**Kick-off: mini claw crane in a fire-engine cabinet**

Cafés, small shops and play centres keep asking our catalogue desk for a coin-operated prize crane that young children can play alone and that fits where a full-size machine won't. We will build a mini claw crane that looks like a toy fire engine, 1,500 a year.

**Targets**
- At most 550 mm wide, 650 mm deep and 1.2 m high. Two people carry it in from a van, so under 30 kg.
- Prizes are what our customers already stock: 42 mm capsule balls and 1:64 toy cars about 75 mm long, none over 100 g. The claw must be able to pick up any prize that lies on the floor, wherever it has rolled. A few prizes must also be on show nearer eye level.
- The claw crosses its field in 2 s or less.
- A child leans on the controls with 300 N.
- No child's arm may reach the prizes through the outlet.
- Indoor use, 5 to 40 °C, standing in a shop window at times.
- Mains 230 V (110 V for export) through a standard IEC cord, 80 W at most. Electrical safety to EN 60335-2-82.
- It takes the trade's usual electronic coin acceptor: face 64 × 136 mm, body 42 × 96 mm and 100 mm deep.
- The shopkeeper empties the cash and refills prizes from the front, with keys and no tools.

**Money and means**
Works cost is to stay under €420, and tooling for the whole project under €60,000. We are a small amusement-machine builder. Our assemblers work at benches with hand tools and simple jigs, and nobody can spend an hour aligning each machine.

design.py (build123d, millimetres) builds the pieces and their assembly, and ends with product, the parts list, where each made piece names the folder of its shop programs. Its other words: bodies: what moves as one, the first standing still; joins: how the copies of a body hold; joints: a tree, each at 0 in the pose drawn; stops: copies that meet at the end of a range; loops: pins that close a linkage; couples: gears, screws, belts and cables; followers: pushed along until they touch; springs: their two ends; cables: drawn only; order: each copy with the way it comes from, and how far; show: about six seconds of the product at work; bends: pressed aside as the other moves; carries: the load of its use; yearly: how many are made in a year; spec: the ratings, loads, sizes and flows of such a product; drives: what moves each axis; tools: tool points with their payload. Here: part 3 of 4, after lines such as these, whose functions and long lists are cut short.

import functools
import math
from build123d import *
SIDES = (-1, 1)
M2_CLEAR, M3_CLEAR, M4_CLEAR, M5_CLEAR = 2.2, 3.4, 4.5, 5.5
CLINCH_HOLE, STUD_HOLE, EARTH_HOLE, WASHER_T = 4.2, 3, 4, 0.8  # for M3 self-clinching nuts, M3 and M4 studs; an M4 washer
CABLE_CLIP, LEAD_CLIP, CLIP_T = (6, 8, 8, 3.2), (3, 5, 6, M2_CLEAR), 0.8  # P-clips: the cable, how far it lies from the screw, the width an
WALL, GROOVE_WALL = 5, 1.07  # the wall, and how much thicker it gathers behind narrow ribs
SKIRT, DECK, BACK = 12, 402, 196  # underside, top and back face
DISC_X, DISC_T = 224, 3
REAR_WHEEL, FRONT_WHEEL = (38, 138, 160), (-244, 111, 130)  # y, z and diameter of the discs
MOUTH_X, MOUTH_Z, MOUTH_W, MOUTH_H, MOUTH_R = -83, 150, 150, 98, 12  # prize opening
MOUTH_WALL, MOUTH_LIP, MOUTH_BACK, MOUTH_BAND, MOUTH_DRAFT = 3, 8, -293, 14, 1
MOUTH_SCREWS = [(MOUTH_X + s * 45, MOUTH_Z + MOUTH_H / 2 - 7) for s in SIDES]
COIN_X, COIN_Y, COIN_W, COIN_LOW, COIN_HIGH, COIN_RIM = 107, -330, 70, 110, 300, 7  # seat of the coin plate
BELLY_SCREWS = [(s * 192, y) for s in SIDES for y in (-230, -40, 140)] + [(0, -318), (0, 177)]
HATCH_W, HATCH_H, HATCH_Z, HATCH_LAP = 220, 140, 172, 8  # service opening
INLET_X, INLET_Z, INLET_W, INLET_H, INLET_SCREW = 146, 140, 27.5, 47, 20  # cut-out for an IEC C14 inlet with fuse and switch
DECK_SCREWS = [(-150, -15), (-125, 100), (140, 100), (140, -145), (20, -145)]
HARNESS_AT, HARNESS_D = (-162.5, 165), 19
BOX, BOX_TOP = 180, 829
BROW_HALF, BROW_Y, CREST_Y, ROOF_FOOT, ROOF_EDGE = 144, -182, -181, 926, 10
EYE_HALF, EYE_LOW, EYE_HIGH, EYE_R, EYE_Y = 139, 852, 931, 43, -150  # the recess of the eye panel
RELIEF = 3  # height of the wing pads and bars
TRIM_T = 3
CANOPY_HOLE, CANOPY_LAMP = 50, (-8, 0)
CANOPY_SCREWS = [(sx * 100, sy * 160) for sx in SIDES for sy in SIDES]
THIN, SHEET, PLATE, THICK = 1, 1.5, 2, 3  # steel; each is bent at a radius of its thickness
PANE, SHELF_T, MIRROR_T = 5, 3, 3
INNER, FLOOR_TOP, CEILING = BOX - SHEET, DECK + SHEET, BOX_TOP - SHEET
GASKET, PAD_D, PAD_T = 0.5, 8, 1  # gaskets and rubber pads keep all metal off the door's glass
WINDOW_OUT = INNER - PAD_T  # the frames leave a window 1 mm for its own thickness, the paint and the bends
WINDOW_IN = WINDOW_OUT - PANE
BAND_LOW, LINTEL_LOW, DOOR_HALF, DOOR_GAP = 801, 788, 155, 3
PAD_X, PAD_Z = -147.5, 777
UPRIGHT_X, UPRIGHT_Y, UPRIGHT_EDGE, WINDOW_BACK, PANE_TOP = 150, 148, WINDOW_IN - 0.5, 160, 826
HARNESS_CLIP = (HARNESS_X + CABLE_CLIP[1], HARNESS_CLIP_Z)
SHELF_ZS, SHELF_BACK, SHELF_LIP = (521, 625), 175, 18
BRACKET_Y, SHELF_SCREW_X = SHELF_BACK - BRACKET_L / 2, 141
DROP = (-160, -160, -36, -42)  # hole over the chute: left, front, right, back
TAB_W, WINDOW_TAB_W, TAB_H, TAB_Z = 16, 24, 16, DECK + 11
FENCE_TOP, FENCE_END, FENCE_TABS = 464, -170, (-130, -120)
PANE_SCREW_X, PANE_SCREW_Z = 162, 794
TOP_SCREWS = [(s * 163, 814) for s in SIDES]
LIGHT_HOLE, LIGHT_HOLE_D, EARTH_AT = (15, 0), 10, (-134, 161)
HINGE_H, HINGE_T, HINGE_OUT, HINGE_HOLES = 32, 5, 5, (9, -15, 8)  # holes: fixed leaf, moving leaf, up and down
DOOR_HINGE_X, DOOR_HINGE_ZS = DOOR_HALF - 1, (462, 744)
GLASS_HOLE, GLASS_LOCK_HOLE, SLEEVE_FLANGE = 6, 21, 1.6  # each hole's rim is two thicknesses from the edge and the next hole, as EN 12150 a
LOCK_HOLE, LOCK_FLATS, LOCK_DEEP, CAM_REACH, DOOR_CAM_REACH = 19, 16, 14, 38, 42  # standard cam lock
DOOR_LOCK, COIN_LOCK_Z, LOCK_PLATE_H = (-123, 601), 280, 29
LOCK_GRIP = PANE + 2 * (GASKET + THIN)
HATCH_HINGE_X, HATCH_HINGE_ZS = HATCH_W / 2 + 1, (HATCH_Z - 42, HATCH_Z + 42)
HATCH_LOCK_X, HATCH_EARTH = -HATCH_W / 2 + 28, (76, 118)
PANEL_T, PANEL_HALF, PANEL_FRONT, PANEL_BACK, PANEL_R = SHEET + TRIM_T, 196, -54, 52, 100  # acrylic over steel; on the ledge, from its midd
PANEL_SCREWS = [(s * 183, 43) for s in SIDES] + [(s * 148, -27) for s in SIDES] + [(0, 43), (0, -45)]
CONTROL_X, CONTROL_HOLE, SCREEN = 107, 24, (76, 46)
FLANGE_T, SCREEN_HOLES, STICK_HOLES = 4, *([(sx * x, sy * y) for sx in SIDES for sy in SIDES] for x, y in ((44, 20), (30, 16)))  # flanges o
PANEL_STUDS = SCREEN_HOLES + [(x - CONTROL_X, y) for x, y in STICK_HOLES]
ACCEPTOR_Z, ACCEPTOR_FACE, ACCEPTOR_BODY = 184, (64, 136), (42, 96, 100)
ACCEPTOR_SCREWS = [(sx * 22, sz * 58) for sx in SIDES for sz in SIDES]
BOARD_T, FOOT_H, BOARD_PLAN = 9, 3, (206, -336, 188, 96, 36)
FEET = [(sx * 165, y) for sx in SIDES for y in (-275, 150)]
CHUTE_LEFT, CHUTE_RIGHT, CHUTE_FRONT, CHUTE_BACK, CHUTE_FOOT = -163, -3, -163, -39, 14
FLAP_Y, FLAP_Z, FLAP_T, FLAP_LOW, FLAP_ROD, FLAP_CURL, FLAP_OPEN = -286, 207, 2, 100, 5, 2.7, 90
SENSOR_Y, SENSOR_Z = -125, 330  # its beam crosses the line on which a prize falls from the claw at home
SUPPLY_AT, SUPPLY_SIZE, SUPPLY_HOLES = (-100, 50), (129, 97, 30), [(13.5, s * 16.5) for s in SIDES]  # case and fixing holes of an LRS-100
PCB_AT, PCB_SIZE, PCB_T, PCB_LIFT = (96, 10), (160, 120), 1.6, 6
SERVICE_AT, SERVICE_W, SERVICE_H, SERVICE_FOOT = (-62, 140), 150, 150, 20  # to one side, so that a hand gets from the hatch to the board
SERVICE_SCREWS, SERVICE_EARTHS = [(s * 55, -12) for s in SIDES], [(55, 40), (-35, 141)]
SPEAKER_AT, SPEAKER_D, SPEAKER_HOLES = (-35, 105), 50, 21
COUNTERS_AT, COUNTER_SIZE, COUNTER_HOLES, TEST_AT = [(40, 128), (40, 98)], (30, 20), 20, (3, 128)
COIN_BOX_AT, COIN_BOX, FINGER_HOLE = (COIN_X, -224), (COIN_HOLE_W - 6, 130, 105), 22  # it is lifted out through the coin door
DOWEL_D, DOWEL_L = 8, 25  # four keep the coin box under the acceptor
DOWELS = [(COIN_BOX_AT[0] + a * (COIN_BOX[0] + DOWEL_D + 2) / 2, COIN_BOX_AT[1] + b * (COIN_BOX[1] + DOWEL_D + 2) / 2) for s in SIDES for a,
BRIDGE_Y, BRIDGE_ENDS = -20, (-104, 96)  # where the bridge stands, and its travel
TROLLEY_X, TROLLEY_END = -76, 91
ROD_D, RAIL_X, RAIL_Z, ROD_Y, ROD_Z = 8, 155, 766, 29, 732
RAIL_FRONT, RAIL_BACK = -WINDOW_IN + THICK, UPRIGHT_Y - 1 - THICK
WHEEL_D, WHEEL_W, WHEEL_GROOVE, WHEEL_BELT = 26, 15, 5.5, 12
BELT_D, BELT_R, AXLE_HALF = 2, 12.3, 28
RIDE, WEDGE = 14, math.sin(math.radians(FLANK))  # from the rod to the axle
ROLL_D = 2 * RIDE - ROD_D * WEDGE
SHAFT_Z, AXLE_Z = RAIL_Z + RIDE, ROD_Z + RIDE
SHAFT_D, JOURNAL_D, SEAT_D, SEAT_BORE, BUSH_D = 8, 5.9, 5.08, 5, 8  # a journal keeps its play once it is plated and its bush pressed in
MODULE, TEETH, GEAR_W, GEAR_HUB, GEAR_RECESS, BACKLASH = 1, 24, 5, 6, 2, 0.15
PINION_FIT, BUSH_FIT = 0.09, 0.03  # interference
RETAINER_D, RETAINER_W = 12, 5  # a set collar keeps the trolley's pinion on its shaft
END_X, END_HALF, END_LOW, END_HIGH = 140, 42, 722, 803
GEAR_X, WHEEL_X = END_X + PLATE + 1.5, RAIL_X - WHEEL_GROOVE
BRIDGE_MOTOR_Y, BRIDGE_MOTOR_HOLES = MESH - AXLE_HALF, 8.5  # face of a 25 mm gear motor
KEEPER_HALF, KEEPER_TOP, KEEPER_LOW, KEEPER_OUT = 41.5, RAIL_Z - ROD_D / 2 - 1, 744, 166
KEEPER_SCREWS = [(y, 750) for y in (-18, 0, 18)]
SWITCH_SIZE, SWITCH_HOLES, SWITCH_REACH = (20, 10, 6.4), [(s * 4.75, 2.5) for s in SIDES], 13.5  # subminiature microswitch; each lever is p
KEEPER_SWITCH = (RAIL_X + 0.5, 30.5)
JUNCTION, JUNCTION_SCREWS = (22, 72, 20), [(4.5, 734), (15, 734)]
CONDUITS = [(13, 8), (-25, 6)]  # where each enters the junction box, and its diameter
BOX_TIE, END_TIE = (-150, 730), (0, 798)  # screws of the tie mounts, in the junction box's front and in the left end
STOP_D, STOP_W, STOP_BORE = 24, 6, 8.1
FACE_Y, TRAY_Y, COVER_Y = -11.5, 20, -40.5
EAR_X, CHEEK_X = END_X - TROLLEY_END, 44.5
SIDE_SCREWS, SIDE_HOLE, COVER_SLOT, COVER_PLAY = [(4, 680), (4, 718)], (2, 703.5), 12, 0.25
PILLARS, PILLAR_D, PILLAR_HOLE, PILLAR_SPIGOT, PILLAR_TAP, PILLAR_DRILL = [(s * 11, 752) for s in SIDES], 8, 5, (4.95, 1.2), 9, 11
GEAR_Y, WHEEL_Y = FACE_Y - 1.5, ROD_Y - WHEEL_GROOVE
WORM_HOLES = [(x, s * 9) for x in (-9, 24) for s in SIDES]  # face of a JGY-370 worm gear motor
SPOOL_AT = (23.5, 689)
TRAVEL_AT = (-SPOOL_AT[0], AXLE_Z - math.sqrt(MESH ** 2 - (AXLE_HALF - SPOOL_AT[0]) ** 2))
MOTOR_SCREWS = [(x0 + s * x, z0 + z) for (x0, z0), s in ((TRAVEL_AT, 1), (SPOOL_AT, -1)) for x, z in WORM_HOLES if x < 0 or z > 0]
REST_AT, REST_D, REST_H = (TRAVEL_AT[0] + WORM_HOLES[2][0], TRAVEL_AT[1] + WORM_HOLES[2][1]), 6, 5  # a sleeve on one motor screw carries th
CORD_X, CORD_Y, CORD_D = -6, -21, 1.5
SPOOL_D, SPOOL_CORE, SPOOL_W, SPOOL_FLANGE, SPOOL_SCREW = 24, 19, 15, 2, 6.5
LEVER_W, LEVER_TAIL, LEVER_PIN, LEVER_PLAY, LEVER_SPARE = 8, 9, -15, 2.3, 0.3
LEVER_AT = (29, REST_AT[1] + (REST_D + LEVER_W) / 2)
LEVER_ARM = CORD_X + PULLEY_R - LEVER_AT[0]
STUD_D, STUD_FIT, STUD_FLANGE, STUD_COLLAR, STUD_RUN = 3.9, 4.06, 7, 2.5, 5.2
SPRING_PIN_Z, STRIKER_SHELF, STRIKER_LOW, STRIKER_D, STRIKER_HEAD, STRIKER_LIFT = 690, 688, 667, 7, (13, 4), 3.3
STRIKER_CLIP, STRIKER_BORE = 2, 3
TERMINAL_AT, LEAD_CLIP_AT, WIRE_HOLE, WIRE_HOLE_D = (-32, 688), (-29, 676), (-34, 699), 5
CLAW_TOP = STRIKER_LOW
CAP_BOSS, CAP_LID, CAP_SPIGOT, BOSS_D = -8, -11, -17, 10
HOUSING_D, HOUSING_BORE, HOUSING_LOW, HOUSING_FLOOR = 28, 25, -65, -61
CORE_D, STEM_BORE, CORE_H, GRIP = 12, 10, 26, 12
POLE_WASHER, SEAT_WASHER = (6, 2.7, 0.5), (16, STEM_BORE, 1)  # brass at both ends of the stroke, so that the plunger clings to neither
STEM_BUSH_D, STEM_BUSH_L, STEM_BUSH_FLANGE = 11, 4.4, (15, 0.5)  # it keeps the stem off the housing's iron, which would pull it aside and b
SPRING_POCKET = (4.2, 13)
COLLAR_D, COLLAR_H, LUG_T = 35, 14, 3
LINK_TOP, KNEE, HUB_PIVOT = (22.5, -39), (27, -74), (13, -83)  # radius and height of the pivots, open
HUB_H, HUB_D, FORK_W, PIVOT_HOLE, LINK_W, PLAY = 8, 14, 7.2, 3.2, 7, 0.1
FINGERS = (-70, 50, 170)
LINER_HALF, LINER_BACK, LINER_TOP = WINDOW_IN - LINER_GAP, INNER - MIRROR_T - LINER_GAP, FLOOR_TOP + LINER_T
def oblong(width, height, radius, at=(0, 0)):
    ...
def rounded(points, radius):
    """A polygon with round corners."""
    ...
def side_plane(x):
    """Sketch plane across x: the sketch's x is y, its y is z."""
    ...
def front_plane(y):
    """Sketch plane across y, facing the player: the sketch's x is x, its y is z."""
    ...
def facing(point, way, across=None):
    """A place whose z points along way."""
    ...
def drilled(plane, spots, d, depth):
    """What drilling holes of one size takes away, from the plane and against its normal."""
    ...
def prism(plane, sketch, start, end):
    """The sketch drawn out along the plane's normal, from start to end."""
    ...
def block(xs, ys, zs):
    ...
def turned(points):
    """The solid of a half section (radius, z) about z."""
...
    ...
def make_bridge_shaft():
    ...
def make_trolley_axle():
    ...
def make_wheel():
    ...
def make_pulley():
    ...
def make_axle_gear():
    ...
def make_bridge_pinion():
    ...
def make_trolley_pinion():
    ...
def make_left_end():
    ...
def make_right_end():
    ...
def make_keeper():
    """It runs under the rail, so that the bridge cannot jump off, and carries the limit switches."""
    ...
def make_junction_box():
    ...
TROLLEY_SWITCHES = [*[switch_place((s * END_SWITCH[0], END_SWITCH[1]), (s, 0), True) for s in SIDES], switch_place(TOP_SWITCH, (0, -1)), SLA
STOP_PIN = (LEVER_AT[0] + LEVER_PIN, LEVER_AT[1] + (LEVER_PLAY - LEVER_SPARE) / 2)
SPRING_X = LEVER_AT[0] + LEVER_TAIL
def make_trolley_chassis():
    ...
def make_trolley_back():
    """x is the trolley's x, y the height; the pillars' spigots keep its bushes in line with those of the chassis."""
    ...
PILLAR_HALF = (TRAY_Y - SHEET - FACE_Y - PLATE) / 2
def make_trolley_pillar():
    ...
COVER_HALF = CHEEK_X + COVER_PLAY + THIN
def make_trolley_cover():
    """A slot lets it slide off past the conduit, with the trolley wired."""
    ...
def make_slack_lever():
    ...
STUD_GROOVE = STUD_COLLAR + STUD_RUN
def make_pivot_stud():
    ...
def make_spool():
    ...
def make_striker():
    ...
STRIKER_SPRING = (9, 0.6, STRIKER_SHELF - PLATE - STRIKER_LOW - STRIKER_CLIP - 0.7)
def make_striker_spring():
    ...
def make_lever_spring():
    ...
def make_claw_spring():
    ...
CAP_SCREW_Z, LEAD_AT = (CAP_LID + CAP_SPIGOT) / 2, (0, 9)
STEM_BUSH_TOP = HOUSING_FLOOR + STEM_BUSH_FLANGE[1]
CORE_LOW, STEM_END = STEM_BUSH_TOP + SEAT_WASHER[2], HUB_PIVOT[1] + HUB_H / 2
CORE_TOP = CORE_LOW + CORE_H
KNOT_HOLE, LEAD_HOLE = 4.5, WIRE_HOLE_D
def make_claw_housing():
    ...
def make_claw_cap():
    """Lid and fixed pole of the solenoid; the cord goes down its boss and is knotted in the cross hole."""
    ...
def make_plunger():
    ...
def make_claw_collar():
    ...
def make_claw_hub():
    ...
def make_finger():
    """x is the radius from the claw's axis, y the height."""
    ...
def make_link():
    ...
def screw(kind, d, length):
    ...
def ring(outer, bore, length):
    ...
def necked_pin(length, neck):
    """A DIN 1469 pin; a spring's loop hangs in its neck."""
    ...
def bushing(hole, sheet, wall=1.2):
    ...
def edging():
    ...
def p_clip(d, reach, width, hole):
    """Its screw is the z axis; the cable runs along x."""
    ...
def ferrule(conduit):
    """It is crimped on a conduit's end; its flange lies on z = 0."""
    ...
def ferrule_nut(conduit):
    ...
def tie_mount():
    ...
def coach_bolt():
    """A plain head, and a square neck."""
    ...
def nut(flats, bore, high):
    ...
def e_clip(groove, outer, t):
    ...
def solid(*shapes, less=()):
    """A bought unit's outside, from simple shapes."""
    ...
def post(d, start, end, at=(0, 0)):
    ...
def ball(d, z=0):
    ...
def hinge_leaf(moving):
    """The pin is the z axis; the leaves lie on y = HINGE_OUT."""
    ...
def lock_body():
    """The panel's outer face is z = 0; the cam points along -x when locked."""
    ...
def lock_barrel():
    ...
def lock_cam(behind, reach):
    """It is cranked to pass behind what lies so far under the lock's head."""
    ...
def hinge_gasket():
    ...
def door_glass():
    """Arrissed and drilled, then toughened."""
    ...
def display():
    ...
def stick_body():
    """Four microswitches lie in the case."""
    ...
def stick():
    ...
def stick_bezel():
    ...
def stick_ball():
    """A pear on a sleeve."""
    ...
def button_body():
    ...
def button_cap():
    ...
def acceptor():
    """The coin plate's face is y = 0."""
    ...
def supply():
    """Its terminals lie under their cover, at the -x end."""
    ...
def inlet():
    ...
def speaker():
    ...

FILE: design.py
def counter():
    w, h = COUNTER_SIZE
    return solid(block((-25, 25), (-h / 2 - 2, h / 2 + 2), (0, 2)), block((-w / 2, w / 2), (-h / 2, h / 2), (-45, 0)), less=[block((-12, 12), (-3, 3), (1, 2)), drilled(top_plane(2), [(s * COUNTER_HOLES, 0) for s in SIDES], M3_CLEAR, 2)])


def microswitch():
    w, h, t = SWITCH_SIZE
    return solid(block((-w / 2, w / 2), (0, h), (0, t)), *[block((x - 1, x + 1), (-2.5, 0), (t / 2 - 0.25, t / 2 + 0.25)) for x in (-8, 0, 8)], less=[drilled(top_plane(t), SWITCH_HOLES, M2_CLEAR, t)])


def switch_leaf():
    """It rises toward -x."""
    h, t = SWITCH_SIZE[1:]
    return prism(Plane.XY, rounded([(9, h), (8, h), (7, h + 0.5), (-9, SWITCH_REACH - 0.3), (-9, SWITCH_REACH), (7, h + 0.8), (9, h + 0.8)], 0), 1.1, t - 1.1)


def motor_shaft(d, flat, length):
    return solid(post(d, -10, 2), prism(Plane.XY, flatted(d, flat), 2, length), post(d + 3, -10, -7))


def motor_bore(d):
    return [post(d + 0.06, -10.1, 3), post(d + 3.1, -10.1, -6.9)]


def spur_motor():
    return solid(post(25, -21, 0), post(24.4, -52, -21), post(7, 0, 1.5), *[block((s * 8, s * 8.5), (-1, 1), (-56, -52)) for s in SIDES], less=[*motor_bore(4), drilled(Plane.XY, [(0, s * BRIDGE_MOTOR_HOLES) for s in SIDES], 3, 5)])


def worm_motor():
    return solid(prism(Plane.XY, oblong(46, 32, 3, (8, 0)), -21.5, 0), drilled(side_plane(62), [(0, -13)], 24.4, 31), post(8, 0, 1.5), less=[*motor_bore(6), drilled(Plane.XY, WORM_HOLES, 3, 6)])


def set_collar():
    """Its screw stands on the shaft's flat, along +x."""
    return solid(ring(RETAINER_D, 6.05, RETAINER_W), less=[drilled(side_plane(RETAINER_D / 2), [(0, RETAINER_W / 2)], 3, RETAINER_D / 2)])


def stem_bush():
    """Its flange lies on z = 0."""
    (d, t), bore, seat = STEM_BUSH_FLANGE, STEM_BORE / 2, (STEM_BUSH_D + BUSH_FIT) / 2
    return turned([(bore, t - STEM_BUSH_L), (seat, t - STEM_BUSH_L), (seat, 0), (d / 2, 0), (d / 2, t), (bore, t)])


def belt():
    with BuildPart() as p:
        with BuildLine(mode=Mode.PRIVATE) as path:
            for s in SIDES:
                Line((-AXLE_HALF, s * BELT_R), (AXLE_HALF, s * BELT_R))
                ThreePointArc((s * AXLE_HALF, BELT_R), (s * (AXLE_HALF + BELT_R), 0), (s * AXLE_HALF, -BELT_R))
        with BuildSketch(Plane((0, BELT_R, 0), z_dir=(1, 0, 0))):
            Circle(BELT_D / 2)
        sweep(path=path.wire())
    return p.part


def terminal_block():
    return solid(block((-8, 8), (-6, 6), (0, 10)), less=[post(M2_CLEAR, 0, 10), post(4.6, SWITCH_SIZE[2], 10), drilled(top_plane(10), [(x, s * 4) for x in (-5, 0, 5) for s in SIDES], 2.6, 3)])


def toy_car():
    with BuildPart() as p:
        add(prism(Plane.XZ, rounded([(-37, 3), (37, 3), (37, 11), (17, 15), (6, 22), (-16, 22), (-28, 16), (-37, 15)], 2.5), -13, 13))
        add([drilled(front_plane(y), [(s * 22, 6) for s in SIDES], 12, 4) for y in (-15, 11)])
    return p.part


def toy_ball():
    """A capsule with a small flat to stand on."""
    return solid(ball(PRIZE_D, PRIZE_D / 2 - 1), less=[post(PRIZE_D, -2, 0)])


PRIZE_D = 42


# ======================================================================== Places
X, Y, Z = Vector(1, 0, 0), Vector(0, 1, 0), Vector(0, 0, 1)
BRIDGE = Pos(0, BRIDGE_Y, 0)
TROLLEY = Pos(TROLLEY_X, BRIDGE_Y, 0)
CLAW = TROLLEY * Pos(CORD_X, CORD_Y, CLAW_TOP)
ARMS = [CLAW * Rot(Z=a) for a in FINGERS]
PANEL = LEDGE.offset(PANEL_T).location
STICK, BUTTON = PANEL * Pos(-CONTROL_X, 0), PANEL * Pos(CONTROL_X, 0)
HATCH = BACK_FACE.location
SERVICE = Pos(*SERVICE_AT, SKIRT)
DOOR_HINGES = [Pos(DOOR_HINGE_X, -INNER - GASKET - HINGE_OUT, z) for z in DOOR_HINGE_ZS]

HINGES = DOOR_HINGES + [Pos(-HATCH_HINGE_X, BACK + SHEET + HINGE_OUT, z) * Rot(Z=180) for z in HATCH_HINGE_ZS]
LOCKS = [front_plane(-INNER - GASKET - THIN).location * Pos(*DOOR_LOCK), front_plane(COIN_Y - SHEET).location * Pos(COIN_X, COIN_LOCK_Z) * Rot(Z=-90), HATCH * Pos(HATCH_LOCK_X, HATCH_Z, SHEET)]
HANGERS = [facing((s * RAIL_X, y, RAIL_Z), (0, way, 0), (-way, 0, 0)) for y, way in ((RAIL_FRONT - THICK, -1), (RAIL_BACK + THICK, 1)) for s in SIDES]
STOPS = [facing((s * RAIL_X, y, RAIL_Z), (0, way, 0), (0, 0, -1)) for s in SIDES for y, way in ((BRIDGE_ENDS[0] - KEEPER_HALF, -1), (BRIDGE_ENDS[1] + KEEPER_HALF, 1))]
BRIDGE_WHEELS = [BRIDGE * facing((s * WHEEL_X, y * AXLE_HALF, SHAFT_Z), (s, 0, 0)) for y in SIDES for s in SIDES]
TROLLEY_WHEELS = [TROLLEY * facing((x * AXLE_HALF, s * WHEEL_Y, AXLE_Z), (0, s, 0)) for x in SIDES for s in SIDES]
BRIDGE_MOTOR = BRIDGE * facing((-END_X, BRIDGE_MOTOR_Y, SHAFT_Z), (-1, 0, 0), (0, -1, 0))
TO_AXLE = Vector(-AXLE_HALF - TRAVEL_AT[0], 0, AXLE_Z - TRAVEL_AT[1])
WORM_MOTORS = [TROLLEY * facing((at[0], FACE_Y + PLATE, at[1]), (0, -1, 0), (way, 0, 0)) for at, way in ((TRAVEL_AT, 1), (SPOOL_AT, -1))]
WORM_SHAFTS = [TROLLEY * facing((TRAVEL_AT[0], FACE_Y + PLATE, TRAVEL_AT[1]), (0, -1, 0), TO_AXLE) * Rot(Z=90), TROLLEY * facing((SPOOL_AT[0], FACE_Y + PLATE, SPOOL_AT[1]), (0, -1, 0), (0, 0, -1))]
GEAR_UP, HALF_TOOTH = Pos(Z=PLATE + 1.5), Rot(Z=180 / TEETH)
RETAINER = WORM_SHAFTS[0] * GEAR_UP * Pos(Z=GEAR_HUB)
SPOOL = WORM_SHAFTS[1] * Pos(Z=FACE_Y + PLATE - CORD_Y - SPOOL_W / 2)
CHASSIS = TROLLEY * front_plane(FACE_Y).location
LEVER = CHASSIS * Pos(*LEVER_AT, STUD_COLLAR)
STUDS = [CHASSIS * Pos(*LEVER_AT), LEVER * Pos(LEVER_ARM, 0, PLATE)]
PULLEY = STUDS[1] * Pos(Z=STUD_COLLAR)
STRIKER = TROLLEY * Pos(CORD_X, CORD_Y, STRIKER_LOW)
SPRING_Y = FACE_Y - 7
SWITCHES = [*[BRIDGE * Plane((-KEEPER_SWITCH[0], s * KEEPER_SWITCH[1], KEEPER_TOP - SHEET), x_dir=(-s, 0, 0), z_dir=(0, 0, -1)).location for s in SIDES], *[TROLLEY * place for place in TROLLEY_SWITCHES]]
SWITCH_SCREWS = [place * (Pos(*hole) * Rot(X=180) if k == 5 else Pos(*hole, SWITCH_SIZE[2])) for k, place in enumerate(SWITCHES) for hole in SWITCH_HOLES]
JUNCTION_X = -END_X - PLATE - JUNCTION[0] / 2
TERMINALS = [BRIDGE * Pos(JUNCTION_X, -6, END_LOW + SHEET), CHASSIS * Pos(*TERMINAL_AT)]
COLLAR = ARMS[0] * Pos(Z=LINK_TOP[1])
HINGE_SEATS = [*[facing((x, -WINDOW_IN, z), Y) for x, z in hinge_screws(DOOR_HINGE_X, DOOR_HINGE_ZS, 0)], *[facing((-x, BACK - WALL, z), -Y) for x, z in hinge_screws(HATCH_HINGE_X, HATCH_HINGE_ZS, 0)]]
GLASS_SEATS = [facing((x, -INNER + PANE, z), Y) for x, z in hinge_screws(DOOR_HINGE_X, DOOR_HINGE_ZS, 1)]
WINDOW_SEATS = [facing((s * PANE_SCREW_X, -WINDOW_OUT, z), -Y) for z in (TAB_Z, PANE_SCREW_Z) for s in SIDES]
EARTHS = [facing((*EARTH_AT, FLOOR_TOP), -Z), HATCH * facing((*HATCH_EARTH, SHEET), -Z), *[SERVICE * facing((x, -SHEET, z), Y) for x, z in SERVICE_EARTHS]]
# Each ferrule's place, and the sheet that it passes
FERRULES = [*[(BRIDGE * facing((JUNCTION_X, y, END_LOW), -Z), SHEET) for y, _ in CONDUITS], (TROLLEY * facing((-CHEEK_X, *SIDE_HOLE), -X), PLATE)]
TIES = [(BRIDGE * facing((BOX_TIE[0], -JUNCTION[1] / 2, BOX_TIE[1]), -Y), SHEET), (BRIDGE * facing((-END_X - PLATE, *END_TIE), -X), PLATE)]
CLIPS = [*[Pos(*spot, SKIRT) for spot in BOARD_PILOTS[3]], facing((HARNESS_CLIP[0], UPRIGHT_Y, HARNESS_CLIP[1]), -Y, Z)]
LEAD_CLIP_PLACE, LEAD_WAY = CHASSIS * Pos(*LEAD_CLIP_AT) * Rot(Z=90), CLAW * Rot(Z=45) * Pos(*LEAD_AT)
PILLAR_SEATS = [TROLLEY * facing((x, y, z), s * Y) for s, y in zip(SIDES, (FACE_Y, TRAY_Y)) for x, z in PILLARS]
PLUG_AT, LIGHT_PLUG_AT = (-160, 112, 678), (-130, 124, 819)
FENCE_SEATS = [facing((FENCE_TABS[0], DROP[3] + SHELF_T, TAB_Z), Y), facing((DROP[2] + SHELF_T, FENCE_TABS[1], TAB_Z), X)]
LINK_GRIP = LUG_T + 2 * (PLAY + THIN)
LIGHTS = [Pos(28, -180, SKIRT) * Rot(Z=90), *[Pos(0, y, CEILING) * Rot(X=180) for y in (-135, 105)]]
BALLS = {"Orange ball": (42, 152, SHELF_ZS[0] + SHELF_T), "White ball": (4, 152, SHELF_ZS[1] + SHELF_T), "Purple ball": (-96, 74, LINER_TOP), "Lilac ball": (-96, 28, LINER_TOP), "Green ball": (26, 74, LINER_TOP)}
CARS = [*[Pos(x, 150, z + SHELF_T) for z in SHELF_ZS for x in (-97, 102)], *[Pos(x, y, LINER_TOP) * Rot(Z=a) for x, y, a in ((-35, 71, 0), (-72, -10, 5), (-30, 30, -15), (5, -36, 0), (58, -108, 20), (81, -24, 90), (-2, -96, 90))]]


def on(plane, spots, out=0):
    return [plane.location * Pos(*spot, out) for spot in spots]


def point(place, *at):
    return [round(v, 3) for v in (place * Pos(*at) if at else place).position]


def way(place, *along):
    return [round(v, 5) for v in (place * Pos(*along)).position - place.position]


if __name__ == "__main__":
    trim_screw, m3x5, m3x6, m3x8 = screw("pan", 2.9, 9.5), screw("button", 3, 5), screw("button", 3, 6), screw("button", 3, 8)
    clinch, washer, earth_stud, earth_nut = turned([(1.5, -0.9), (CLINCH_HOLE / 2, -0.9), (CLINCH_HOLE / 2, 0), (3.15, 0), (3.15, 1.5), (1.5, 1.5)]), ring(9, 4.3, WASHER_T), post(EARTH_HOLE, 0, 10), nut(7, 4, 3.2)
    rear_disc, front_disc, wing, hanger, bracket, shelf, packer = make_rear_disc(), make_front_disc(), make_wing(), make_rail_hanger(), make_shelf_bracket(), make_shelf(), make_hinge_packer()
    rail, stop, bridge_rod, bridge_shaft, axle, wheel, axle_gear, keeper = make_rail(), make_rail_stop(), make_bridge_rod(), make_bridge_shaft(), make_trolley_axle(), make_wheel(), make_axle_gear(), make_keeper()
    stud, pillar, finger, link = make_pivot_stud(), make_trolley_pillar(), make_finger(), make_link()
    bolt, stiff_nut, panel_stud, tie_screw = coach_bolt(), solid(nut(5.5, 3, 2.4), ring(5.2, 3, 4)), post(STUD_HOLE, 0, 10), screw("pan", 2.9, 6.5)
    gasket, door_pad, wide_washer, small_washer = hinge_gasket(), post(PAD_D, -PAD_T, 0), ring(9, 3.2, WASHER_T), ring(7, 3.2, 0.5)
    sleeve = turned([(2.1, 0.2 - PANE), (GLASS_HOLE / 2 - 0.1, 0.2 - PANE), (GLASS_HOLE / 2 - 0.1, 0), (5, 0), (5, SLEEVE_FLANGE), (2.1, SLEEVE_FLANGE)])
    clip, mount, small_ferrule, small_nut = p_clip(*CABLE_CLIP), tie_mount(), ferrule(CONDUITS[1][1]), ferrule_nut(CONDUITS[1][1])
    fixed_leaf, moving_leaf, lock, barrel, cam, lock_nut = hinge_leaf(False), hinge_leaf(True), lock_body(), lock_barrel(), lock_cam(SHEET + WALL, CAM_REACH), nut(22, LOCK_HOLE, 3)
    switch, leaf, worm, worm_shaft, band, terminals, meter, car, prize = microswitch(), switch_leaf(), worm_motor(), motor_shaft(6, 5.5, 15), belt(), terminal_block(), counter(), toy_car(), toy_ball()
    bush = turned([(3, -3), ((BUSH_D + BUSH_FIT) / 2, -3), ((BUSH_D + BUSH_FIT) / 2, 0), (6, 0), (6, 1), (3, 1)])
    light, foot, spacer, insert = block((-110, 110), (-5, 5), (0, 2.5)), post(30, -FOOT_H, 0), ring(6, 3.2, PCB_LIFT), solid(post(6, -WALL, 0), less=[post(5, -WALL, 0)])
    rod_clip, stud_clip = e_clip(4, 9, 0.7), e_clip(3.2, 7, 0.6)
    link_rivet, hub_rivet = (turned([(0, 1.8), (1.6, 1.3), (2.6, 0), (1.5, 0), (1.5, -grip), (2.6, -grip), (1.6, -grip - 1.3), (0, -grip - 1.8)]) for grip in (LINK_GRIP, FORK_W))
    outer = [Plane((s * DISC_X, 0, 0), x_dir=(0, s, 0), z_dir=(s, 0, 0)) for s in SIDES]
    wings = [side_plane(-BOX - RELIEF - TRIM_T), side_plane(BOX + RELIEF)]
    assembly = Compound(children=[
        Pos() * make_base_shell(),  # Base shell-1
        Pos() * make_prize_mouth(),  # Prize mouth-1
        *[place * m3x6 for place in on(front_plane(MOUTH_BACK - MOUTH_WALL), MOUTH_SCREWS)],  # Mouth screw
        *[facing((x, MOUTH_BACK + THIN, z), Y) * clinch for x, z in MOUTH_SCREWS],  # Mouth nut
        *[plane.location * Pos(s * REAR_WHEEL[0], REAR_WHEEL[1]) * rear_disc for s, plane in zip(SIDES, outer)],  # Rear disc
        *[plane.location * Pos(s * FRONT_WHEEL[0], FRONT_WHEEL[1]) * front_disc for s, plane in zip(SIDES, outer)],  # Front disc
        *[place * trim_screw for plane, spots, _ in BASE_HOLES[3:5] for place in on(plane, spots, DISC_T)],  # Disc screw
        *[Pos(*spot, DECK) * insert for spot in DECK_SCREWS],  # Deck insert
        Pos() * make_bottom_board(),  # Bottom board-1
        *[Pos(*spot, FOOT_H) * foot for spot in FEET],  # Foot
        *[facing((*spot, FOOT_H), -Z) * screw("wood", 4, 20) for spot in BELLY_SCREWS],  # Board screw
        Pos() * make_chute_left(),  # Chute left-1
        Pos() * make_chute_right(),  # Chute right-1
        Pos() * make_chute_ramp(),  # Chute ramp-1
        Pos() * make_chute_front(),  # Chute front-1
        Pos() * make_prize_bin(),  # Prize bin-1
        *[Pos(*spot, SKIRT + THIN) * trim_screw for spot in BOARD_PILOTS[0]],  # Chute screw
        Pos(MOUTH_X, FLAP_Y, FLAP_Z) * make_prize_flap(),  # Prize flap-1
        facing((MOUTH_X, FLAP_Y, FLAP_Z), X) * make_flap_rod(),  # Flap rod-1
        *[facing((MOUTH_X + s * FLAP_CLIP, FLAP_Y, FLAP_Z), s * X, -Z) * rod_clip for s in SIDES],  # Flap clip
        facing((CHUTE_RIGHT + THIN, SENSOR_Y, SENSOR_Z), X) * solid(post(12, -7, 0), post(17, 0, 38)),  # Prize sensor-1
        facing((CHUTE_RIGHT, SENSOR_Y, SENSOR_Z), -X) * nut(17, 12, 4),  # Sensor nut-1
        Pos(*SUPPLY_AT, SKIRT) * supply(),  # Power supply-1
        *[facing((*spot, FOOT_H), -Z) * screw("sunk", 3, 12) for spot in SUPPLY_SCREWS],  # Supply screw
        *[place * clip for place in CLIPS],  # Cable clip
        *[place * Pos(Z=2 * CLIP_T) * trim_screw for place in CLIPS[:-1]],  # Clip screw
        Pos(*PCB_AT, SKIRT + PCB_LIFT) * make_main_board(),  # Main board-1
        *[Pos(*spot, SKIRT) * spacer for spot in BOARD_PILOTS[1]],  # Board spacer
        *[Pos(*spot, SKIRT + PCB_LIFT + PCB_T) * screw("pan", 2.9, 16) for spot in BOARD_PILOTS[1]],  # Spacer screw
        SERVICE * make_service_panel(),  # Service panel-1
        *[Pos(*spot, SKIRT + SHEET) * trim_screw for spot in BOARD_PILOTS[2]],  # Service screw
        SERVICE * front_plane(-SHEET).location * Pos(*SPEAKER_AT) * speaker(),  # Loudspeaker-1
        *[SERVICE * facing((x, 0, z), Y, -X) * meter for x, z in COUNTERS_AT],  # Counter
        *[SERVICE * facing((x, 2, z), Y) * m3x5 for x, z in SERVICE_TAPS[:4]],  # Counter screw
        *[SERVICE * facing((x, -SHEET - 2, z), -Y) * m3x5 for x, z in SERVICE_TAPS[4:]],  # Speaker screw
        *[SERVICE * facing((x, -SHEET, z), -Y) * clinch for x, z in SERVICE_TAPS[:4]],  # Counter nut
        *[SERVICE * facing((x, 0, z), Y) * clinch for x, z in SERVICE_TAPS[4:]],  # Speaker nut
        SERVICE * facing((TEST_AT[0], -SHEET, TEST_AT[1]), Y) * solid(post(9.5, -12, 0), post(7, 0, 6), post(4, 6, 11)),  # Test button-1
        SERVICE * facing((TEST_AT[0], 0, TEST_AT[1]), Y) * nut(10, 7, 1.8),  # Test button nut-1
        Pos(*COIN_BOX_AT, SKIRT) * make_coin_box(),  # Coin box-1
        Pos(*COIN_BOX_AT, SKIRT) * side_plane(COIN_BOX[0] / 2 - THIN).location * make_coin_box_side(),  # Coin box side-1
        *[Pos(*spot, FOOT_H) * ring(DOWEL_D - 0.1, 0, DOWEL_L) for spot in DOWELS],  # Dowel
        *[place * light for place in LIGHTS],  # Light strip
        HATCH * Pos(-INLET_X, INLET_Z) * inlet(),  # Mains inlet-1
        *[place * trim_screw for place in on(*BASE_HOLES[6][:2], 2.5)],  # Inlet screw
        HATCH * make_hatch(),  # Hatch-1
        *[HATCH * Pos(HATCH_HINGE_X, z) * packer for z in HATCH_HINGE_ZS],  # Hinge packer
        *[place * packer for place in on(front_plane(-WINDOW_OUT), [(DOOR_HINGE_X, z) for z in DOOR_HINGE_ZS])],  # Hinge packer
        *[place * gasket for place in on(front_plane(-INNER), [(DOOR_HINGE_X, z) for z in DOOR_HINGE_ZS])],  # Hinge gasket
        *[place * fixed_leaf for place in HINGES],  # Hinge post
        *[place * moving_leaf for place in HINGES],  # Hinge leaf
        *[place * washer for place in HINGE_SEATS],  # Hinge washer
        *[place * sleeve for place in GLASS_SEATS],  # Hinge sleeve
        *[place * Pos(Z=under) * screw("button", 4, 12) for places, under in ((HINGE_SEATS[:4], WASHER_T), (GLASS_SEATS, SLEEVE_FLANGE)) for place in places],  # Door hinge screw
        *[place * Pos(Z=WASHER_T) * screw("button", 4, 12) for place in HINGE_SEATS[4:]],  # Hatch post screw
        *[facing((-x, BACK, z), -Y) * screw("button", 4, 6) for x, z in hinge_screws(HATCH_HINGE_X, HATCH_HINGE_ZS, 1)],  # Hatch leaf screw
        *[place * lock for place in LOCKS],  # Lock body
        *[place * barrel for place in LOCKS],  # Lock barrel
        *[place * Pos(Z=-grip - 3) * lock_nut for place, grip in zip(LOCKS, (LOCK_GRIP, SHEET, SHEET))],  # Lock nut
        LOCKS[1] * ring(31, 23.2, 1.5),  # Lock collar-1
        LOCKS[0] * lock_cam(INNER + GASKET + THIN - WINDOW_IN, DOOR_CAM_REACH),  # Door cam-1
        *[place * cam for place in LOCKS[1:]],  # Lock cam
        *[place * Pos(Z=-LOCK_DEEP - 0.1 - SHEET) * Rot(X=180) * washer for place in LOCKS],  # Cam washer
        *[place * Pos(Z=-LOCK_DEEP - 0.1 - SHEET - WASHER_T) * Rot(X=180) * screw("button", 4, 6) for place in LOCKS],  # Cam screw
        Pos() * make_coin_plate(),  # Coin plate-1
        Pos(COIN_X, COIN_Y - SHEET, ACCEPTOR_Z) * acceptor(),  # Coin acceptor-1
        *[facing((COIN_X + x, COIN_Y - SHEET - 3, ACCEPTOR_Z + z), -Y) * bolt for x, z in ACCEPTOR_SCREWS],  # Acceptor screw
        *[facing((COIN_X + x, COIN_Y, ACCEPTOR_Z + z), Y) * stiff_nut for x, z in ACCEPTOR_SCREWS],  # Acceptor nut
        LEDGE.location * make_control_panel(),  # Control panel-1
        *[LEDGE.location * facing((*spot, SHEET), -Z) * panel_stud for spot in PANEL_STUDS],  # Panel stud
        *[LEDGE.location * facing((*spot, -FLANGE_T), -Z) * stiff_nut for spot in PANEL_STUDS],  # Panel nut
        LEDGE.offset(SHEET).location * make_control_plate(),  # Control plate-1
        *[place * screw("pan", 2.9, 13) for place in on(LEDGE, PANEL_SCREWS, PANEL_T)],  # Plate screw
        STICK * stick_body(),  # Joystick case-1
        STICK * stick(),  # Joystick lever-1
        STICK * stick_bezel(),  # Joystick bezel-1
        STICK * stick_ball(),  # Joystick ball-1
        BUTTON * button_body(),  # Button body-1
        BUTTON * button_cap(),  # Button cap-1
        BUTTON * Pos(Z=-PANEL_T - 7) * nut(32, CONTROL_HOLE, 7),  # Button nut-1
        PANEL * display(),  # Display-1
        Pos() * make_prize_floor(),  # Prize floor-1
        *[Pos(*spot, FLOOR_TOP) * screw("button", 5, 6) for spot in DECK_SCREWS],  # Deck screw
        *[place * earth_stud for place in EARTHS],  # Earth stud
        *[place * Pos(Z=SHEET) * earth_nut for place in EARTHS],  # Earth nut
        *[facing((s * PANE_SCREW_X, -WINDOW_IN + SHEET, TAB_Z), Y) * clinch for s in SIDES],  # Floor nut
        *[place * facing((0, 0, -SHELF_T - SHEET), -Z) * clinch for place in FENCE_SEATS],  # Floor nut
        Pos(*HARNESS_AT, FLOOR_TOP) * bushing(HARNESS_D, SHEET),  # Floor bushing-1
        Pos() * edging(),  # Upright edging-1
        CLIPS[-1] * Pos(Z=2 * CLIP_T) * tie_screw,  # Tie screw-1
        Pos(*LIGHT_HOLE, BOX_TOP) * bushing(LIGHT_HOLE_D, SHEET),  # Lamp bushing-1
        Pos() * make_rear_frame(),  # Rear frame-1
        Pos() * make_left_upright(),  # Left upright-1
        Pos() * make_right_upright(),  # Right upright-1
        *[Pos(s * UPRIGHT_X, BRACKET_Y, z) * Rot(Z=90 - 90 * s) * bracket for z in SHELF_ZS for s in SIDES],  # Shelf bracket
        Pos() * block((-UPRIGHT_X + 0.5, UPRIGHT_X - 0.5), (INNER - MIRROR_T, INNER), (FLOOR_TOP, BAND_LOW + 5)),  # Mirror-1
        *[Pos(Z=z) * shelf for z in SHELF_ZS],  # Shelf
        *[Pos(s * SHELF_SCREW_X, BRACKET_Y, z + SHELF_T) * m3x6 for z in SHELF_ZS for s in SIDES],  # Shelf screw
        *[facing((s * SHELF_SCREW_X, BRACKET_Y, z - SHEET), -Z) * clinch for z in SHELF_ZS for s in SIDES],  # Shelf nut
        Pos() * make_fence(),  # Fence-1
        *[place * m3x6 for place in FENCE_SEATS],  # Fence screw
        Pos() * make_floor_liner(),  # Floor liner-1
        Pos() * make_left_window(),  # Left window-1
        Pos() * make_right_window(),  # Right window-1
        *[place * wide_washer for place in WINDOW_SEATS],  # Window washer
        *[place * Pos(Z=WASHER_T) * screw("button", 3, 10) for place in WINDOW_SEATS],  # Window screw
        *[facing((PAD_X, -WINDOW_IN, z), Y) * door_pad for z in (TAB_Z, PAD_Z)],  # Door pad
        Pos() * door_glass(),  # Door-1
        LOCKS[0] * edge_wrap(THIN, GASKET),  # Lock gasket-1
        LOCKS[0] * make_lock_plate(),  # Lock plate-1
        Pos() * make_top_frame(),  # Top frame-1
        *[facing((x, BOX + SHEET, z), Y) * m3x5 for x, z in TOP_SCREWS],  # Top screw
        *[facing((x, INNER, z), -Y) * clinch for x, z in TOP_SCREWS],  # Frame nut
        Pos(*CANOPY_LAMP, BOX_TOP) * solid(post(26, 0, 22), ball(24, 22)),  # Canopy lamp-1
        Pos() * make_canopy(),  # Canopy-1
        *[facing((*spot, CEILING), -Z) * screw("pan", 4.2, 13) for spot in CANOPY_SCREWS],  # Canopy screw
        front_plane(EYE_Y).location * make_eye_panel(),  # Eye panel-1
        front_plane(CREST_Y).location * make_crest(),  # Crest-1
        *[plane.location * wing for plane in wings],  # Wing
        *[place * trim_screw for plane, spots, _ in CANOPY_HOLES[2:] for place in on(plane, spots, TRIM_T)],  # Emblem screw
        *[place * hanger for place in HANGERS],  # Rail hanger
        *[facing((s * RAIL_X, RAIL_FRONT, RAIL_Z), Y) * rail for s in SIDES],  # Rail
        *[place * screw("sunk", 3, 10) for place in HANGERS],  # Rail screw
        *[place * stop for place in STOPS],  # Rail stop
        *[place * facing((ROD_D / 2 + 6, 0, STOP_W / 2), X) * screw("set", 3, 6) for place in STOPS],  # Stop screw
        BRIDGE * side_plane(-END_X - PLATE).location * make_left_end(),  # Left end-1
        BRIDGE * side_plane(END_X).location * make_right_end(),  # Right end-1
        *[BRIDGE * facing((-END_X, s * ROD_Y, ROD_Z), X) * bridge_rod for s in SIDES],  # Bridge rod
        *[BRIDGE * facing((s * (END_X + PLATE), y * ROD_Y, ROD_Z), s * X) * m3x8 for s in SIDES for y in SIDES],  # Rod screw
        *[BRIDGE * facing((s * END_X, y * AXLE_HALF, SHAFT_Z), -s * X) * bush for s in SIDES for y in SIDES],  # Bush
        *[TROLLEY * facing((x * AXLE_HALF, y, AXLE_Z), s * Y) * bush for y, s in ((FACE_Y + PLATE, 1), (TRAY_Y - SHEET, -1)) for x in SIDES],  # Bush
        *[BRIDGE * facing((0, y * AXLE_HALF, SHAFT_Z), X) * bridge_shaft for y in SIDES],  # Bridge shaft
        *[TROLLEY * facing((x * AXLE_HALF, 0, AXLE_Z), Y) * axle for x in SIDES],  # Trolley axle
        *[place * wheel for place in BRIDGE_WHEELS + TROLLEY_WHEELS],  # Wheel
        *[BRIDGE * side_plane(s * (WHEEL_X + WHEEL_BELT)).location * Pos(0, SHAFT_Z) * band for s in SIDES],  # Belt
        TROLLEY * front_plane(WHEEL_Y + WHEEL_BELT).location * Pos(0, AXLE_Z) * band,  # Belt-3
        BRIDGE * facing((-GEAR_X, -AXLE_HALF, SHAFT_Z), -X, Y) * HALF_TOOTH * axle_gear,  # Axle gear-1
        TROLLEY * facing((-AXLE_HALF, GEAR_Y, AXLE_Z), -Y, -TO_AXLE) * HALF_TOOTH * axle_gear,  # Axle gear-2
        BRIDGE_MOTOR * spur_motor(),  # Bridge motor-1
        BRIDGE_MOTOR * motor_shaft(4, 3.5, 12),  # Bridge motor shaft-1
        BRIDGE_MOTOR * GEAR_UP * make_bridge_pinion(),  # Bridge pinion-1
        *[BRIDGE_MOTOR * Pos(0, s * BRIDGE_MOTOR_HOLES, PLATE) * m3x6 for s in SIDES],  # Motor screw
        *[CHASSIS * Pos(*spot) * m3x6 for spot in MOTOR_SCREWS],  # Motor screw

        CHASSIS * Pos(*REST_AT) * ring(REST_D, 3.2, REST_H),  # Lever rest-1
        CHASSIS * Pos(*REST_AT, REST_H) * screw("button", 3, 12),  # Rest screw-1
        *[BRIDGE * Rot(Z=90 - 90 * s) * keeper for s in SIDES],  # Keeper
        *[BRIDGE * facing((s * END_X, y, z), -s * X) * m3x5 for s in SIDES for y, z in KEEPER_SCREWS],  # Keeper screw
        *[BRIDGE * facing((s * (END_X + PLATE + SHEET), y, z), s * X) * clinch for s in SIDES for y, z in KEEPER_SCREWS],  # Keeper nut
        BRIDGE * make_junction_box(),  # Junction box-1
        *[BRIDGE * facing((-END_X, y, z), X) * m3x5 for y, z in JUNCTION_SCREWS],  # Junction screw
        *[BRIDGE * facing((-END_X - PLATE - SHEET, y, z), -X) * clinch for y, z in JUNCTION_SCREWS],  # Junction nut
        FERRULES[0][0] * ferrule(CONDUITS[0][1]),  # Large ferrule-1
        FERRULES[0][0] * Pos(Z=-SHEET) * Rot(X=180) * ferrule_nut(CONDUITS[0][1]),  # Large ferrule nut-1
        *[place * small_ferrule for place, _ in FERRULES[1:]],  # Small ferrule
        *[place * Pos(Z=-sheet) * Rot(X=180) * small_nut for place, sheet in FERRULES[1:]],  # Small ferrule nut
        *[place * Pos(Z=-sheet) * Rot(X=180) * mount for place, sheet in TIES],  # Tie mount
        *[place * tie_screw for place, _ in TIES],  # Mount screw
        LEAD_CLIP_PLACE * p_clip(*LEAD_CLIP),  # Lead clip-1
        LEAD_CLIP_PLACE * Pos(Z=2 * CLIP_T) * screw("pan", 2, 4),  # Lead clip screw-1
        *[place * terminals for place in TERMINALS],  # Terminal block
        *[place * Pos(Z=SWITCH_SIZE[2]) * screw("pan", 2, 8) for place in TERMINALS],  # Terminal screw
        *[place * switch for place in SWITCHES],  # Limit switch
        *[place * leaf for place in SWITCHES],  # Switch leaf
        *[place * screw("pan", 2, 8) for place in SWITCH_SCREWS],  # Switch screw
        TROLLEY * make_trolley_chassis(),  # Trolley chassis-1
        TROLLEY * front_plane(TRAY_Y).location * make_trolley_back(),  # Trolley back-1
        *[TROLLEY * facing((x, FACE_Y + PLATE + PILLAR_HALF, z), Y) * pillar for x, z in PILLARS],  # Trolley pillar
        *[place * small_washer for place in PILLAR_SEATS],  # Pillar washer
        *[place * Pos(Z=0.5) * m3x8 for place in PILLAR_SEATS],  # Pillar screw
        TROLLEY * make_trolley_cover(),  # Trolley cover-1
        *[TROLLEY * facing((s * COVER_HALF, y, z), s * X) * m3x6 for s in SIDES for y, z in SIDE_SCREWS],  # Cover screw
        *[TROLLEY * facing((s * (CHEEK_X - PLATE), y, z), -s * X) * clinch for s in SIDES for y, z in SIDE_SCREWS],  # Cover nut
        *[place * worm for place in WORM_MOTORS],  # Worm motor
        *[place * worm_shaft for place in WORM_SHAFTS],  # Worm motor shaft
        WORM_SHAFTS[0] * GEAR_UP * make_trolley_pinion(),  # Trolley pinion-1
        RETAINER * set_collar(),  # Pinion retainer-1
        RETAINER * facing((2.5 + 4, 0, RETAINER_W / 2), X) * screw("set", 3, 4),  # Retainer screw-1
        SPOOL * make_spool(),  # Spool-1
        SPOOL * facing((2.5 + 6, 0, SPOOL_SCREW), X) * screw("set", 3, 6),  # Spool screw-1
        *[place * stud for place in STUDS],  # Pivot stud
        *[place * Pos(Z=STUD_GROOVE) * stud_clip for place in STUDS],  # Stud clip
        LEVER * make_slack_lever(),  # Slack lever-1
        LEVER * ring(6 + BUSH_FIT, 4, 5),  # Lever bush-1
        PULLEY * make_pulley(),  # Pulley-1
        CHASSIS * Pos(*STOP_PIN, -PLATE) * ring(2, 0, 8),  # Lever pin-1
        LEVER * Pos(LEVER_TAIL, 0) * necked_pin(8, FACE_Y - SPRING_Y - STUD_COLLAR),  # Lever anchor-1
        CHASSIS * Pos(SPRING_X, SPRING_PIN_Z, -PLATE) * necked_pin(12, FACE_Y - SPRING_Y + PLATE),  # Spring pin-1
        CHASSIS * Pos(*WIRE_HOLE) * bushing(WIRE_HOLE_D, PLATE, 0.7),  # Wire bushing-1
        TROLLEY * Pos(SPRING_X, SPRING_Y, SPRING_PIN_Z + 1) * make_lever_spring(),  # Lever spring-1
        STRIKER * make_striker(),  # Striker-1
        STRIKER * Pos(Z=STRIKER_CLIP) * e_clip(6, 12, 0.7),  # Striker clip-1
        STRIKER * Pos(Z=STRIKER_CLIP + 0.7) * make_striker_spring(),  # Striker spring-1
        STRIKER * Pos(Z=STRIKER_CLIP + 0.7) * ring(12, 10, STRIKER_SPRING[2] - STRIKER_LIFT),  # Striker sleeve-1
        CLAW * Rot(Z=45) * make_claw_housing(),  # Claw housing-1
        CLAW * Rot(Z=45) * make_claw_cap(),  # Claw cap-1
        LEAD_WAY * Pos(Z=CAP_BOSS) * bushing(LEAD_HOLE, CAP_BOSS - CAP_SPIGOT - 4, (LEAD_HOLE - LEAD_CLIP[0]) / 2),  # Lead bushing-1
        *[CLAW * Rot(Z=45) * facing((s * HOUSING_D / 2, 0, CAP_SCREW_Z), s * X) * m3x6 for s in SIDES],  # Cap screw
        CLAW * Pos(Z=HOUSING_FLOOR) * stem_bush(),  # Stem bush-1
        CLAW * Pos(Z=STEM_BUSH_TOP) * ring(*SEAT_WASHER),  # Seat washer-1
        CLAW * Pos(Z=CORE_LOW) * ring(HOUSING_BORE - 0.4, CORE_D + 0.2, CAP_SPIGOT - CORE_LOW),  # Coil-1
        CLAW * make_plunger(),  # Plunger-1
        CLAW * Pos(Z=CORE_TOP - SPRING_POCKET[1]) * make_claw_spring(),  # Claw spring-1
        CLAW * Pos(Z=CORE_TOP + GRIP) * ring(*POLE_WASHER),  # Pole washer-1
        COLLAR * make_claw_collar(),  # Claw collar-1
        COLLAR * facing((-HOUSING_D / 2 - 4, 0, 0), -X) * screw("set", 3, 4),  # Collar screw-1
        ARMS[0] * Pos(Z=HUB_PIVOT[1]) * make_claw_hub(),  # Claw hub-1
        CLAW * facing((0, 0, HUB_PIVOT[1] - HUB_H / 2), -Z) * screw("sunk", 4, 16),  # Hub screw-1
        *[arm * front_plane(LUG_T / 2).location * finger for arm in ARMS],  # Finger
        *[arm * front_plane(y).location * link for arm in ARMS for y in (-LUG_T / 2 - PLAY, LINK_GRIP / 2)],  # Link
        *[arm * facing((r, -LINK_GRIP / 2, z), -Y) * link_rivet for arm in ARMS for r, z in (LINK_TOP, KNEE)],  # Link rivet
        *[arm * facing((HUB_PIVOT[0], -FORK_W / 2, HUB_PIVOT[1]), -Y) * hub_rivet for arm in ARMS],  # Hub rivet
        facing(PLUG_AT, (0, -0.8, -0.6)) * turned([(4, -20), (7.5, -18), (7.5, 4), (6, 4), (6, 18), (4, 20)]),  # Gantry plug-1
        facing(LIGHT_PLUG_AT, -Y) * turned([(2, -10), (4, -9), (4, 2), (3, 2), (3, 9), (2, 10)]),  # Light plug-1
        Pos(BALLS["Orange ball"]) * prize,  # Orange ball-1
        Pos(BALLS["White ball"]) * prize,  # White ball-1
        Pos(BALLS["Purple ball"]) * prize,  # Purple ball-1
        Pos(BALLS["Lilac ball"]) * prize,  # Lilac ball-1
        Pos(BALLS["Green ball"]) * prize,  # Green ball-1
        *[place * car for place in CARS],  # Toy car
    ])


# ======================================================================== Product
def copies(name, first, last=None):
    return [f"{name}-{k}" for k in (range(first, last + 1) if last else range(1, first + 1))]


def one(*names):
    return [f"{name}-1" for name in names]


def made(material, finish, *names):
    return {name: {"folder": name.lower().replace(" ", "_"), "material": material, "finish": finish} for name in names}


def standard(size, *names):
    return {name: {"bought": size, **({} if size.split()[0] in ("FOOT", "INSERT", "NYLON") else {"finish": "zinc steel"})} for name in names}


def unit(what, material, finish, grams, *threads, **more):
    return {"bought": what, "material": material, "finish": finish, "grams": grams, **({"threads": list(threads)} if threads else {}), **more}


def thread(male, d, pitch, start, end):
    return {"male": male, "d": d, "pitch": pitch, "from": list(start), "to": list(end)}


def put(names, towards, travel):
    return {"put": [names] if isinstance(names, str) else names, "from": list(towards), "travel": travel}


def each(names, towards, travel):
    return [put(name, towards, travel) for name in names]


def group(name, first, *steps):
    return {"group": name, "steps": [{"put": [first] if isinstance(first, str) else first}, *steps]}


def hinge(name, on_body, place, **more):
    return {"name": name, "type": "hinge", "on": on_body, "moves": name, "at": point(place), "axis": way(place, 0, 0, 1), **more}


def slide(name, on_body, place, along, span, **more):
    return {"name": name, "type": "slide", "on": on_body, "moves": name, "at": point(place), "axis": list(along), "range": list(span), **more}


def twin(d, across, spread, *legs):
    """Two leads side by side, which part at their end for terminals so far apart."""
    leads = [cable(d, finish, *legs) for finish in ("red rubber", "black rubber")]
    for s, lead in zip(SIDES, leads):
        for stop in lead["through"]:
            stop[1] = [round(v, 3) for v in Vector(stop[1]) + across.normalized() * s * (spread if stop is lead["through"][-1] else d) / 2]
    return leads


def cable(d, finish, *legs):
    """Each leg is a body, its place, and points there; the cable runs smoothly through them."""
    stops = [(body, Vector(point(place, *at))) for body, place, *spots in legs for at in spots]
    ways = [sum(((b[1] - a[1]).normalized() for a, b in zip(near, near[1:])), Vector()).normalized() for near in (stops[max(k - 1, 0):k + 2] for k in range(len(stops)))]
    return {"d": d, "finish": finish, "through": [[body, list(at), [round(v, 3) for v in along]] for (body, at), along in zip(stops, ways)]}


YELLOW, WHITE, ORANGE, ZINC, IVORY, BLACK = "#f4f01c plastic", "#f1f2f4 paint", "#ec8f45 paint", "zinc steel", "#f2f1ea plastic", "black plastic"
HINGE_UNIT, LOCK_UNIT, STICK_UNIT = "glass door hinge 32 x 47, tapped M4", "cam lock 19 x 14", "mini arcade joystick with four microswitches and a four-hole flange"
BUTTON_UNIT, SWITCH_UNIT = "arcade push button 60 mm with microswitch and 12 V lamp", "lever microswitch 20 x 10 x 6.4, 3 A"
SPUR_UNIT, WORM_UNIT = "DC gear motor JGA25-370, 24 V 5 W, 110 rpm, 0.36 N m at stall", "DC worm gear motor JGY-370, 24 V 6 W, 110 rpm, 0.45 N m at stall"
MOTOR_RPM = 110
BRIDGE_GRIP, TROLLEY_GRIP = (round(newtons * 0.2 / WEDGE, 1) for newtons in (20, 11))  # what the wheels pass under their load before they slip; the motors give 10 and 12 N
ROLL_SPEED, CORD_R = round(MOTOR_RPM / 60 * math.pi * ROLL_D), (SPOOL_CORE + CORD_D) / 2
CORD_RATE = round(math.radians(CORD_R), 4)  # mm of cord for a degree of the spool
BRIDGE_RANGE, TROLLEY_RANGE = [end - BRIDGE_Y for end in BRIDGE_ENDS], [s * TROLLEY_END - TROLLEY_X for s in SIDES]
NORMAL = way(PANEL, 0, 0, 1)
INWARD = [-v for v in NORMAL]
PIVOT = lambda arm, at: arm * front_plane(0).location * Pos(*at)
DOWNWARD, UPWARD, FORWARD, BACKWARD, LEFTWARD, RIGHTWARD = (0, 0, -1), (0, 0, 1), (0, -1, 0), (0, 1, 0), (-1, 0, 0), (1, 0, 0)

# Self-clinching nuts, by the sheet that each is pressed into
CLINCHED = {"Chute front-1": copies("Mouth nut", 2), "Service panel-1": copies("Counter nut", 4) + copies("Speaker nut", 2), "Prize floor-1": copies("Floor nut", 4),
            "Rear frame-1": copies("Frame nut", 2), **{f"Shelf bracket-{k}": [f"Shelf nut-{k}"] for k in range(1, 5)}, "Keeper-1": copies("Keeper nut", 3), "Keeper-2": copies("Keeper nut", 4, 6),
            "Junction box-1": copies("Junction nut", 2), "Trolley chassis-1": copies("Cover nut", 4)}

# Set screws, and all screws on the bridge, trolley, claw, windows and door, have a locking patch; those on acrylic and glass are run up to 0.2 N m only
# Each earth nut clamps its ring tags and a toothed washer, which are left out
pieces = {
    **made("HDPE", YELLOW, "Base shell", "Canopy", "Prize mouth"),
    **made("acrylic", "#26262a plastic", "Rear disc", "Front disc"),
    **made("acrylic", "#7fd8dc plastic", "Wing"), **made("acrylic", "#4fae4a plastic", "Crest"), **made("acrylic", "white plastic", "Eye panel"),
    **made("steel DC01", ORANGE, "Control panel"), **made("acrylic", "#dcb4ee plastic", "Prize flap"),
    **made("acrylic", "clear", "Left window", "Right window", "Shelf", "Fence", "Floor liner", "Control plate"),
    **made("plywood", "plywood", "Bottom board"), **made("FR4", "green plastic", "Main board"),
    **made("steel DC01", WHITE, "Prize floor", "Rear frame", "Top frame", "Left upright", "Right upright", "Shelf bracket", "Rail hanger", "Chute left", "Chute right", "Chute ramp", "Chute front", "Prize bin", "Junction box", "Trolley cover"),
    **made("steel DC01", "#f4f01c paint", "Hatch"), **made("steel DC01", "#c4c7cd paint", "Coin plate"),
    **made("steel DC01", ZINC, "Hinge packer", "Service panel", "Coin box", "Coin box side", "Left end", "Right end", "Keeper", "Trolley chassis", "Trolley back", "Slack lever"),
    **made("steel DC01", "chrome", "Lock plate", "Finger", "Link"),
    **made("free-cutting steel 11SMnPb30", "chrome", "Rail", "Bridge rod", "Bridge shaft", "Trolley axle", "Claw housing", "Claw cap", "Plunger", "Claw collar", "Claw hub"),
    **made("free-cutting steel 11SMnPb30", ZINC, "Flap rod", "Pivot stud", "Trolley pillar"), **made("brass C360", "brass", "Striker"),
    **made("acetal (POM)", IVORY, "Wheel", "Pulley", "Spool", "Rail stop", "Axle gear", "Bridge pinion", "Trolley pinion"),
    **made("stainless steel 304", "stainless steel", "Striker spring", "Lever spring", "Claw spring"),
    **standard("TAPPING 2.9x9.5", "Disc screw", "Chute screw", "Service screw", "Inlet screw", "Clip screw", "Emblem screw"), **standard("TAPPING 2.9x6.5", "Tie screw", "Mount screw"), **standard("TAPPING 2.9x13", "Plate screw"),
    **standard("TAPPING 2.9x16", "Spacer screw"), **standard("TAPPING 4.2x13", "Canopy screw"), **standard("WOOD 4x20", "Board screw"),
    **standard("ISO7380 M3x5", "Counter screw", "Speaker screw", "Top screw", "Keeper screw", "Junction screw"), **standard("ISO7380 M3x12", "Rest screw"),
    **standard("ISO7380 M3x6", "Mouth screw", "Shelf screw", "Fence screw", "Cover screw", "Motor screw", "Cap screw"), **standard("ISO7380 M3x8", "Pillar screw", "Rod screw"), **standard("ISO7380 M3x10", "Window screw"),
    **standard("ISO7380 M4x6", "Hatch leaf screw", "Cam screw"), **standard("ISO7380 M4x12", "Door hinge screw", "Hatch post screw"),
    **standard("ISO7089 M3", "Pillar washer"), **standard("ISO7089 M4", "Cam washer"), **standard("NYLON M4", "Hinge washer"),
    **standard("CLINCH M3", "Mouth nut", "Counter nut", "Speaker nut", "Floor nut", "Frame nut", "Shelf nut", "Keeper nut", "Junction nut", "Cover nut"),
    **standard("ISO10642 M4x16", "Hub screw"), **standard("ISO7380 M5x6", "Deck screw"), **standard("ISO10642 M3x10", "Rail screw"), **standard("ISO10642 M3x12", "Supply screw"),
    **standard("ISO7045 M2x8", "Switch screw", "Terminal screw"), **standard("ISO7045 M2x4", "Lead clip screw"), **standard("ISO4026 M3x6", "Stop screw", "Spool screw"), **standard("ISO4026 M3x4", "Collar screw", "Retainer screw"),
    **standard("ISO2338 2x8", "Lever pin"), **standard("DIN6799 4", "Flap clip"), **standard("DIN6799 3.2", "Stud clip"), **standard("DIN6799 6", "Striker clip"),
    **standard("RIVET 3x5.2", "Link rivet"), **standard("RIVET 3x7.2", "Hub rivet"), **standard("INSERT M5x5", "Deck insert"), **standard("FOOT 30x3", "Foot"), **standard("FOOT 8x1", "Door pad"),
    **standard("STUD M4x10", "Earth stud"), **standard("ISO4032 M4", "Earth nut"), **standard("ISO10511 M3", "Acceptor nut", "Panel nut"),
    "Panel stud": {"bought": "STUD M3x10", "finish": ORANGE},  # their heads are painted with the panel
    "Acceptor screw": unit("mushroom head square neck bolt M3 x 10", "steel", "chrome", 0.9, thread(True, 3, 0.5, (0, 0, -3), (0, 0, -10))),
    "Door": unit("toughened glass pane 304 x 379 x 5, arrissed and drilled", "glass", "clear", 1435),
    "Mirror": unit("smoked mirror glass 299 x 402 x 3", "glass", "#17171b plastic", 900),
    "Hinge post": unit(HINGE_UNIT, "zinc", "chrome", 28, *[thread(False, 4, 0.7, (HINGE_HOLES[0], HINGE_OUT, s * HINGE_HOLES[2]), (HINGE_HOLES[0], HINGE_OUT - HINGE_T, s * HINGE_HOLES[2])) for s in SIDES]),
    "Hinge leaf": unit(HINGE_UNIT, "zinc", "chrome", 20, *[thread(False, 4, 0.7, (HINGE_HOLES[1], HINGE_OUT, s * HINGE_HOLES[2]), (HINGE_HOLES[1], HINGE_OUT - HINGE_T, s * HINGE_HOLES[2])) for s in SIDES]),
    "Lock body": unit(LOCK_UNIT, "zinc", "chrome", 22, thread(True, LOCK_HOLE, 1, (0, 0, 0), (0, 0, -LOCK_DEEP))),
    "Lock barrel": unit(LOCK_UNIT, "zinc", "chrome", 12, thread(False, 4, 0.7, (0, 0, -LOCK_DEEP - 1.6), (0, 0, -LOCK_DEEP + 6))),
    "Lock nut": unit("cam lock nut M19x1", "steel", ZINC, 3, thread(False, LOCK_HOLE, 1, (0, 0, 0), (0, 0, 3))),
    "Lock cam": unit(f"cranked cam for a cam lock, reach {CAM_REACH}", "steel", ZINC, 9), "Door cam": unit(f"cranked cam for a cam lock, reach {DOOR_CAM_REACH}", "steel", "blackened steel", 10),
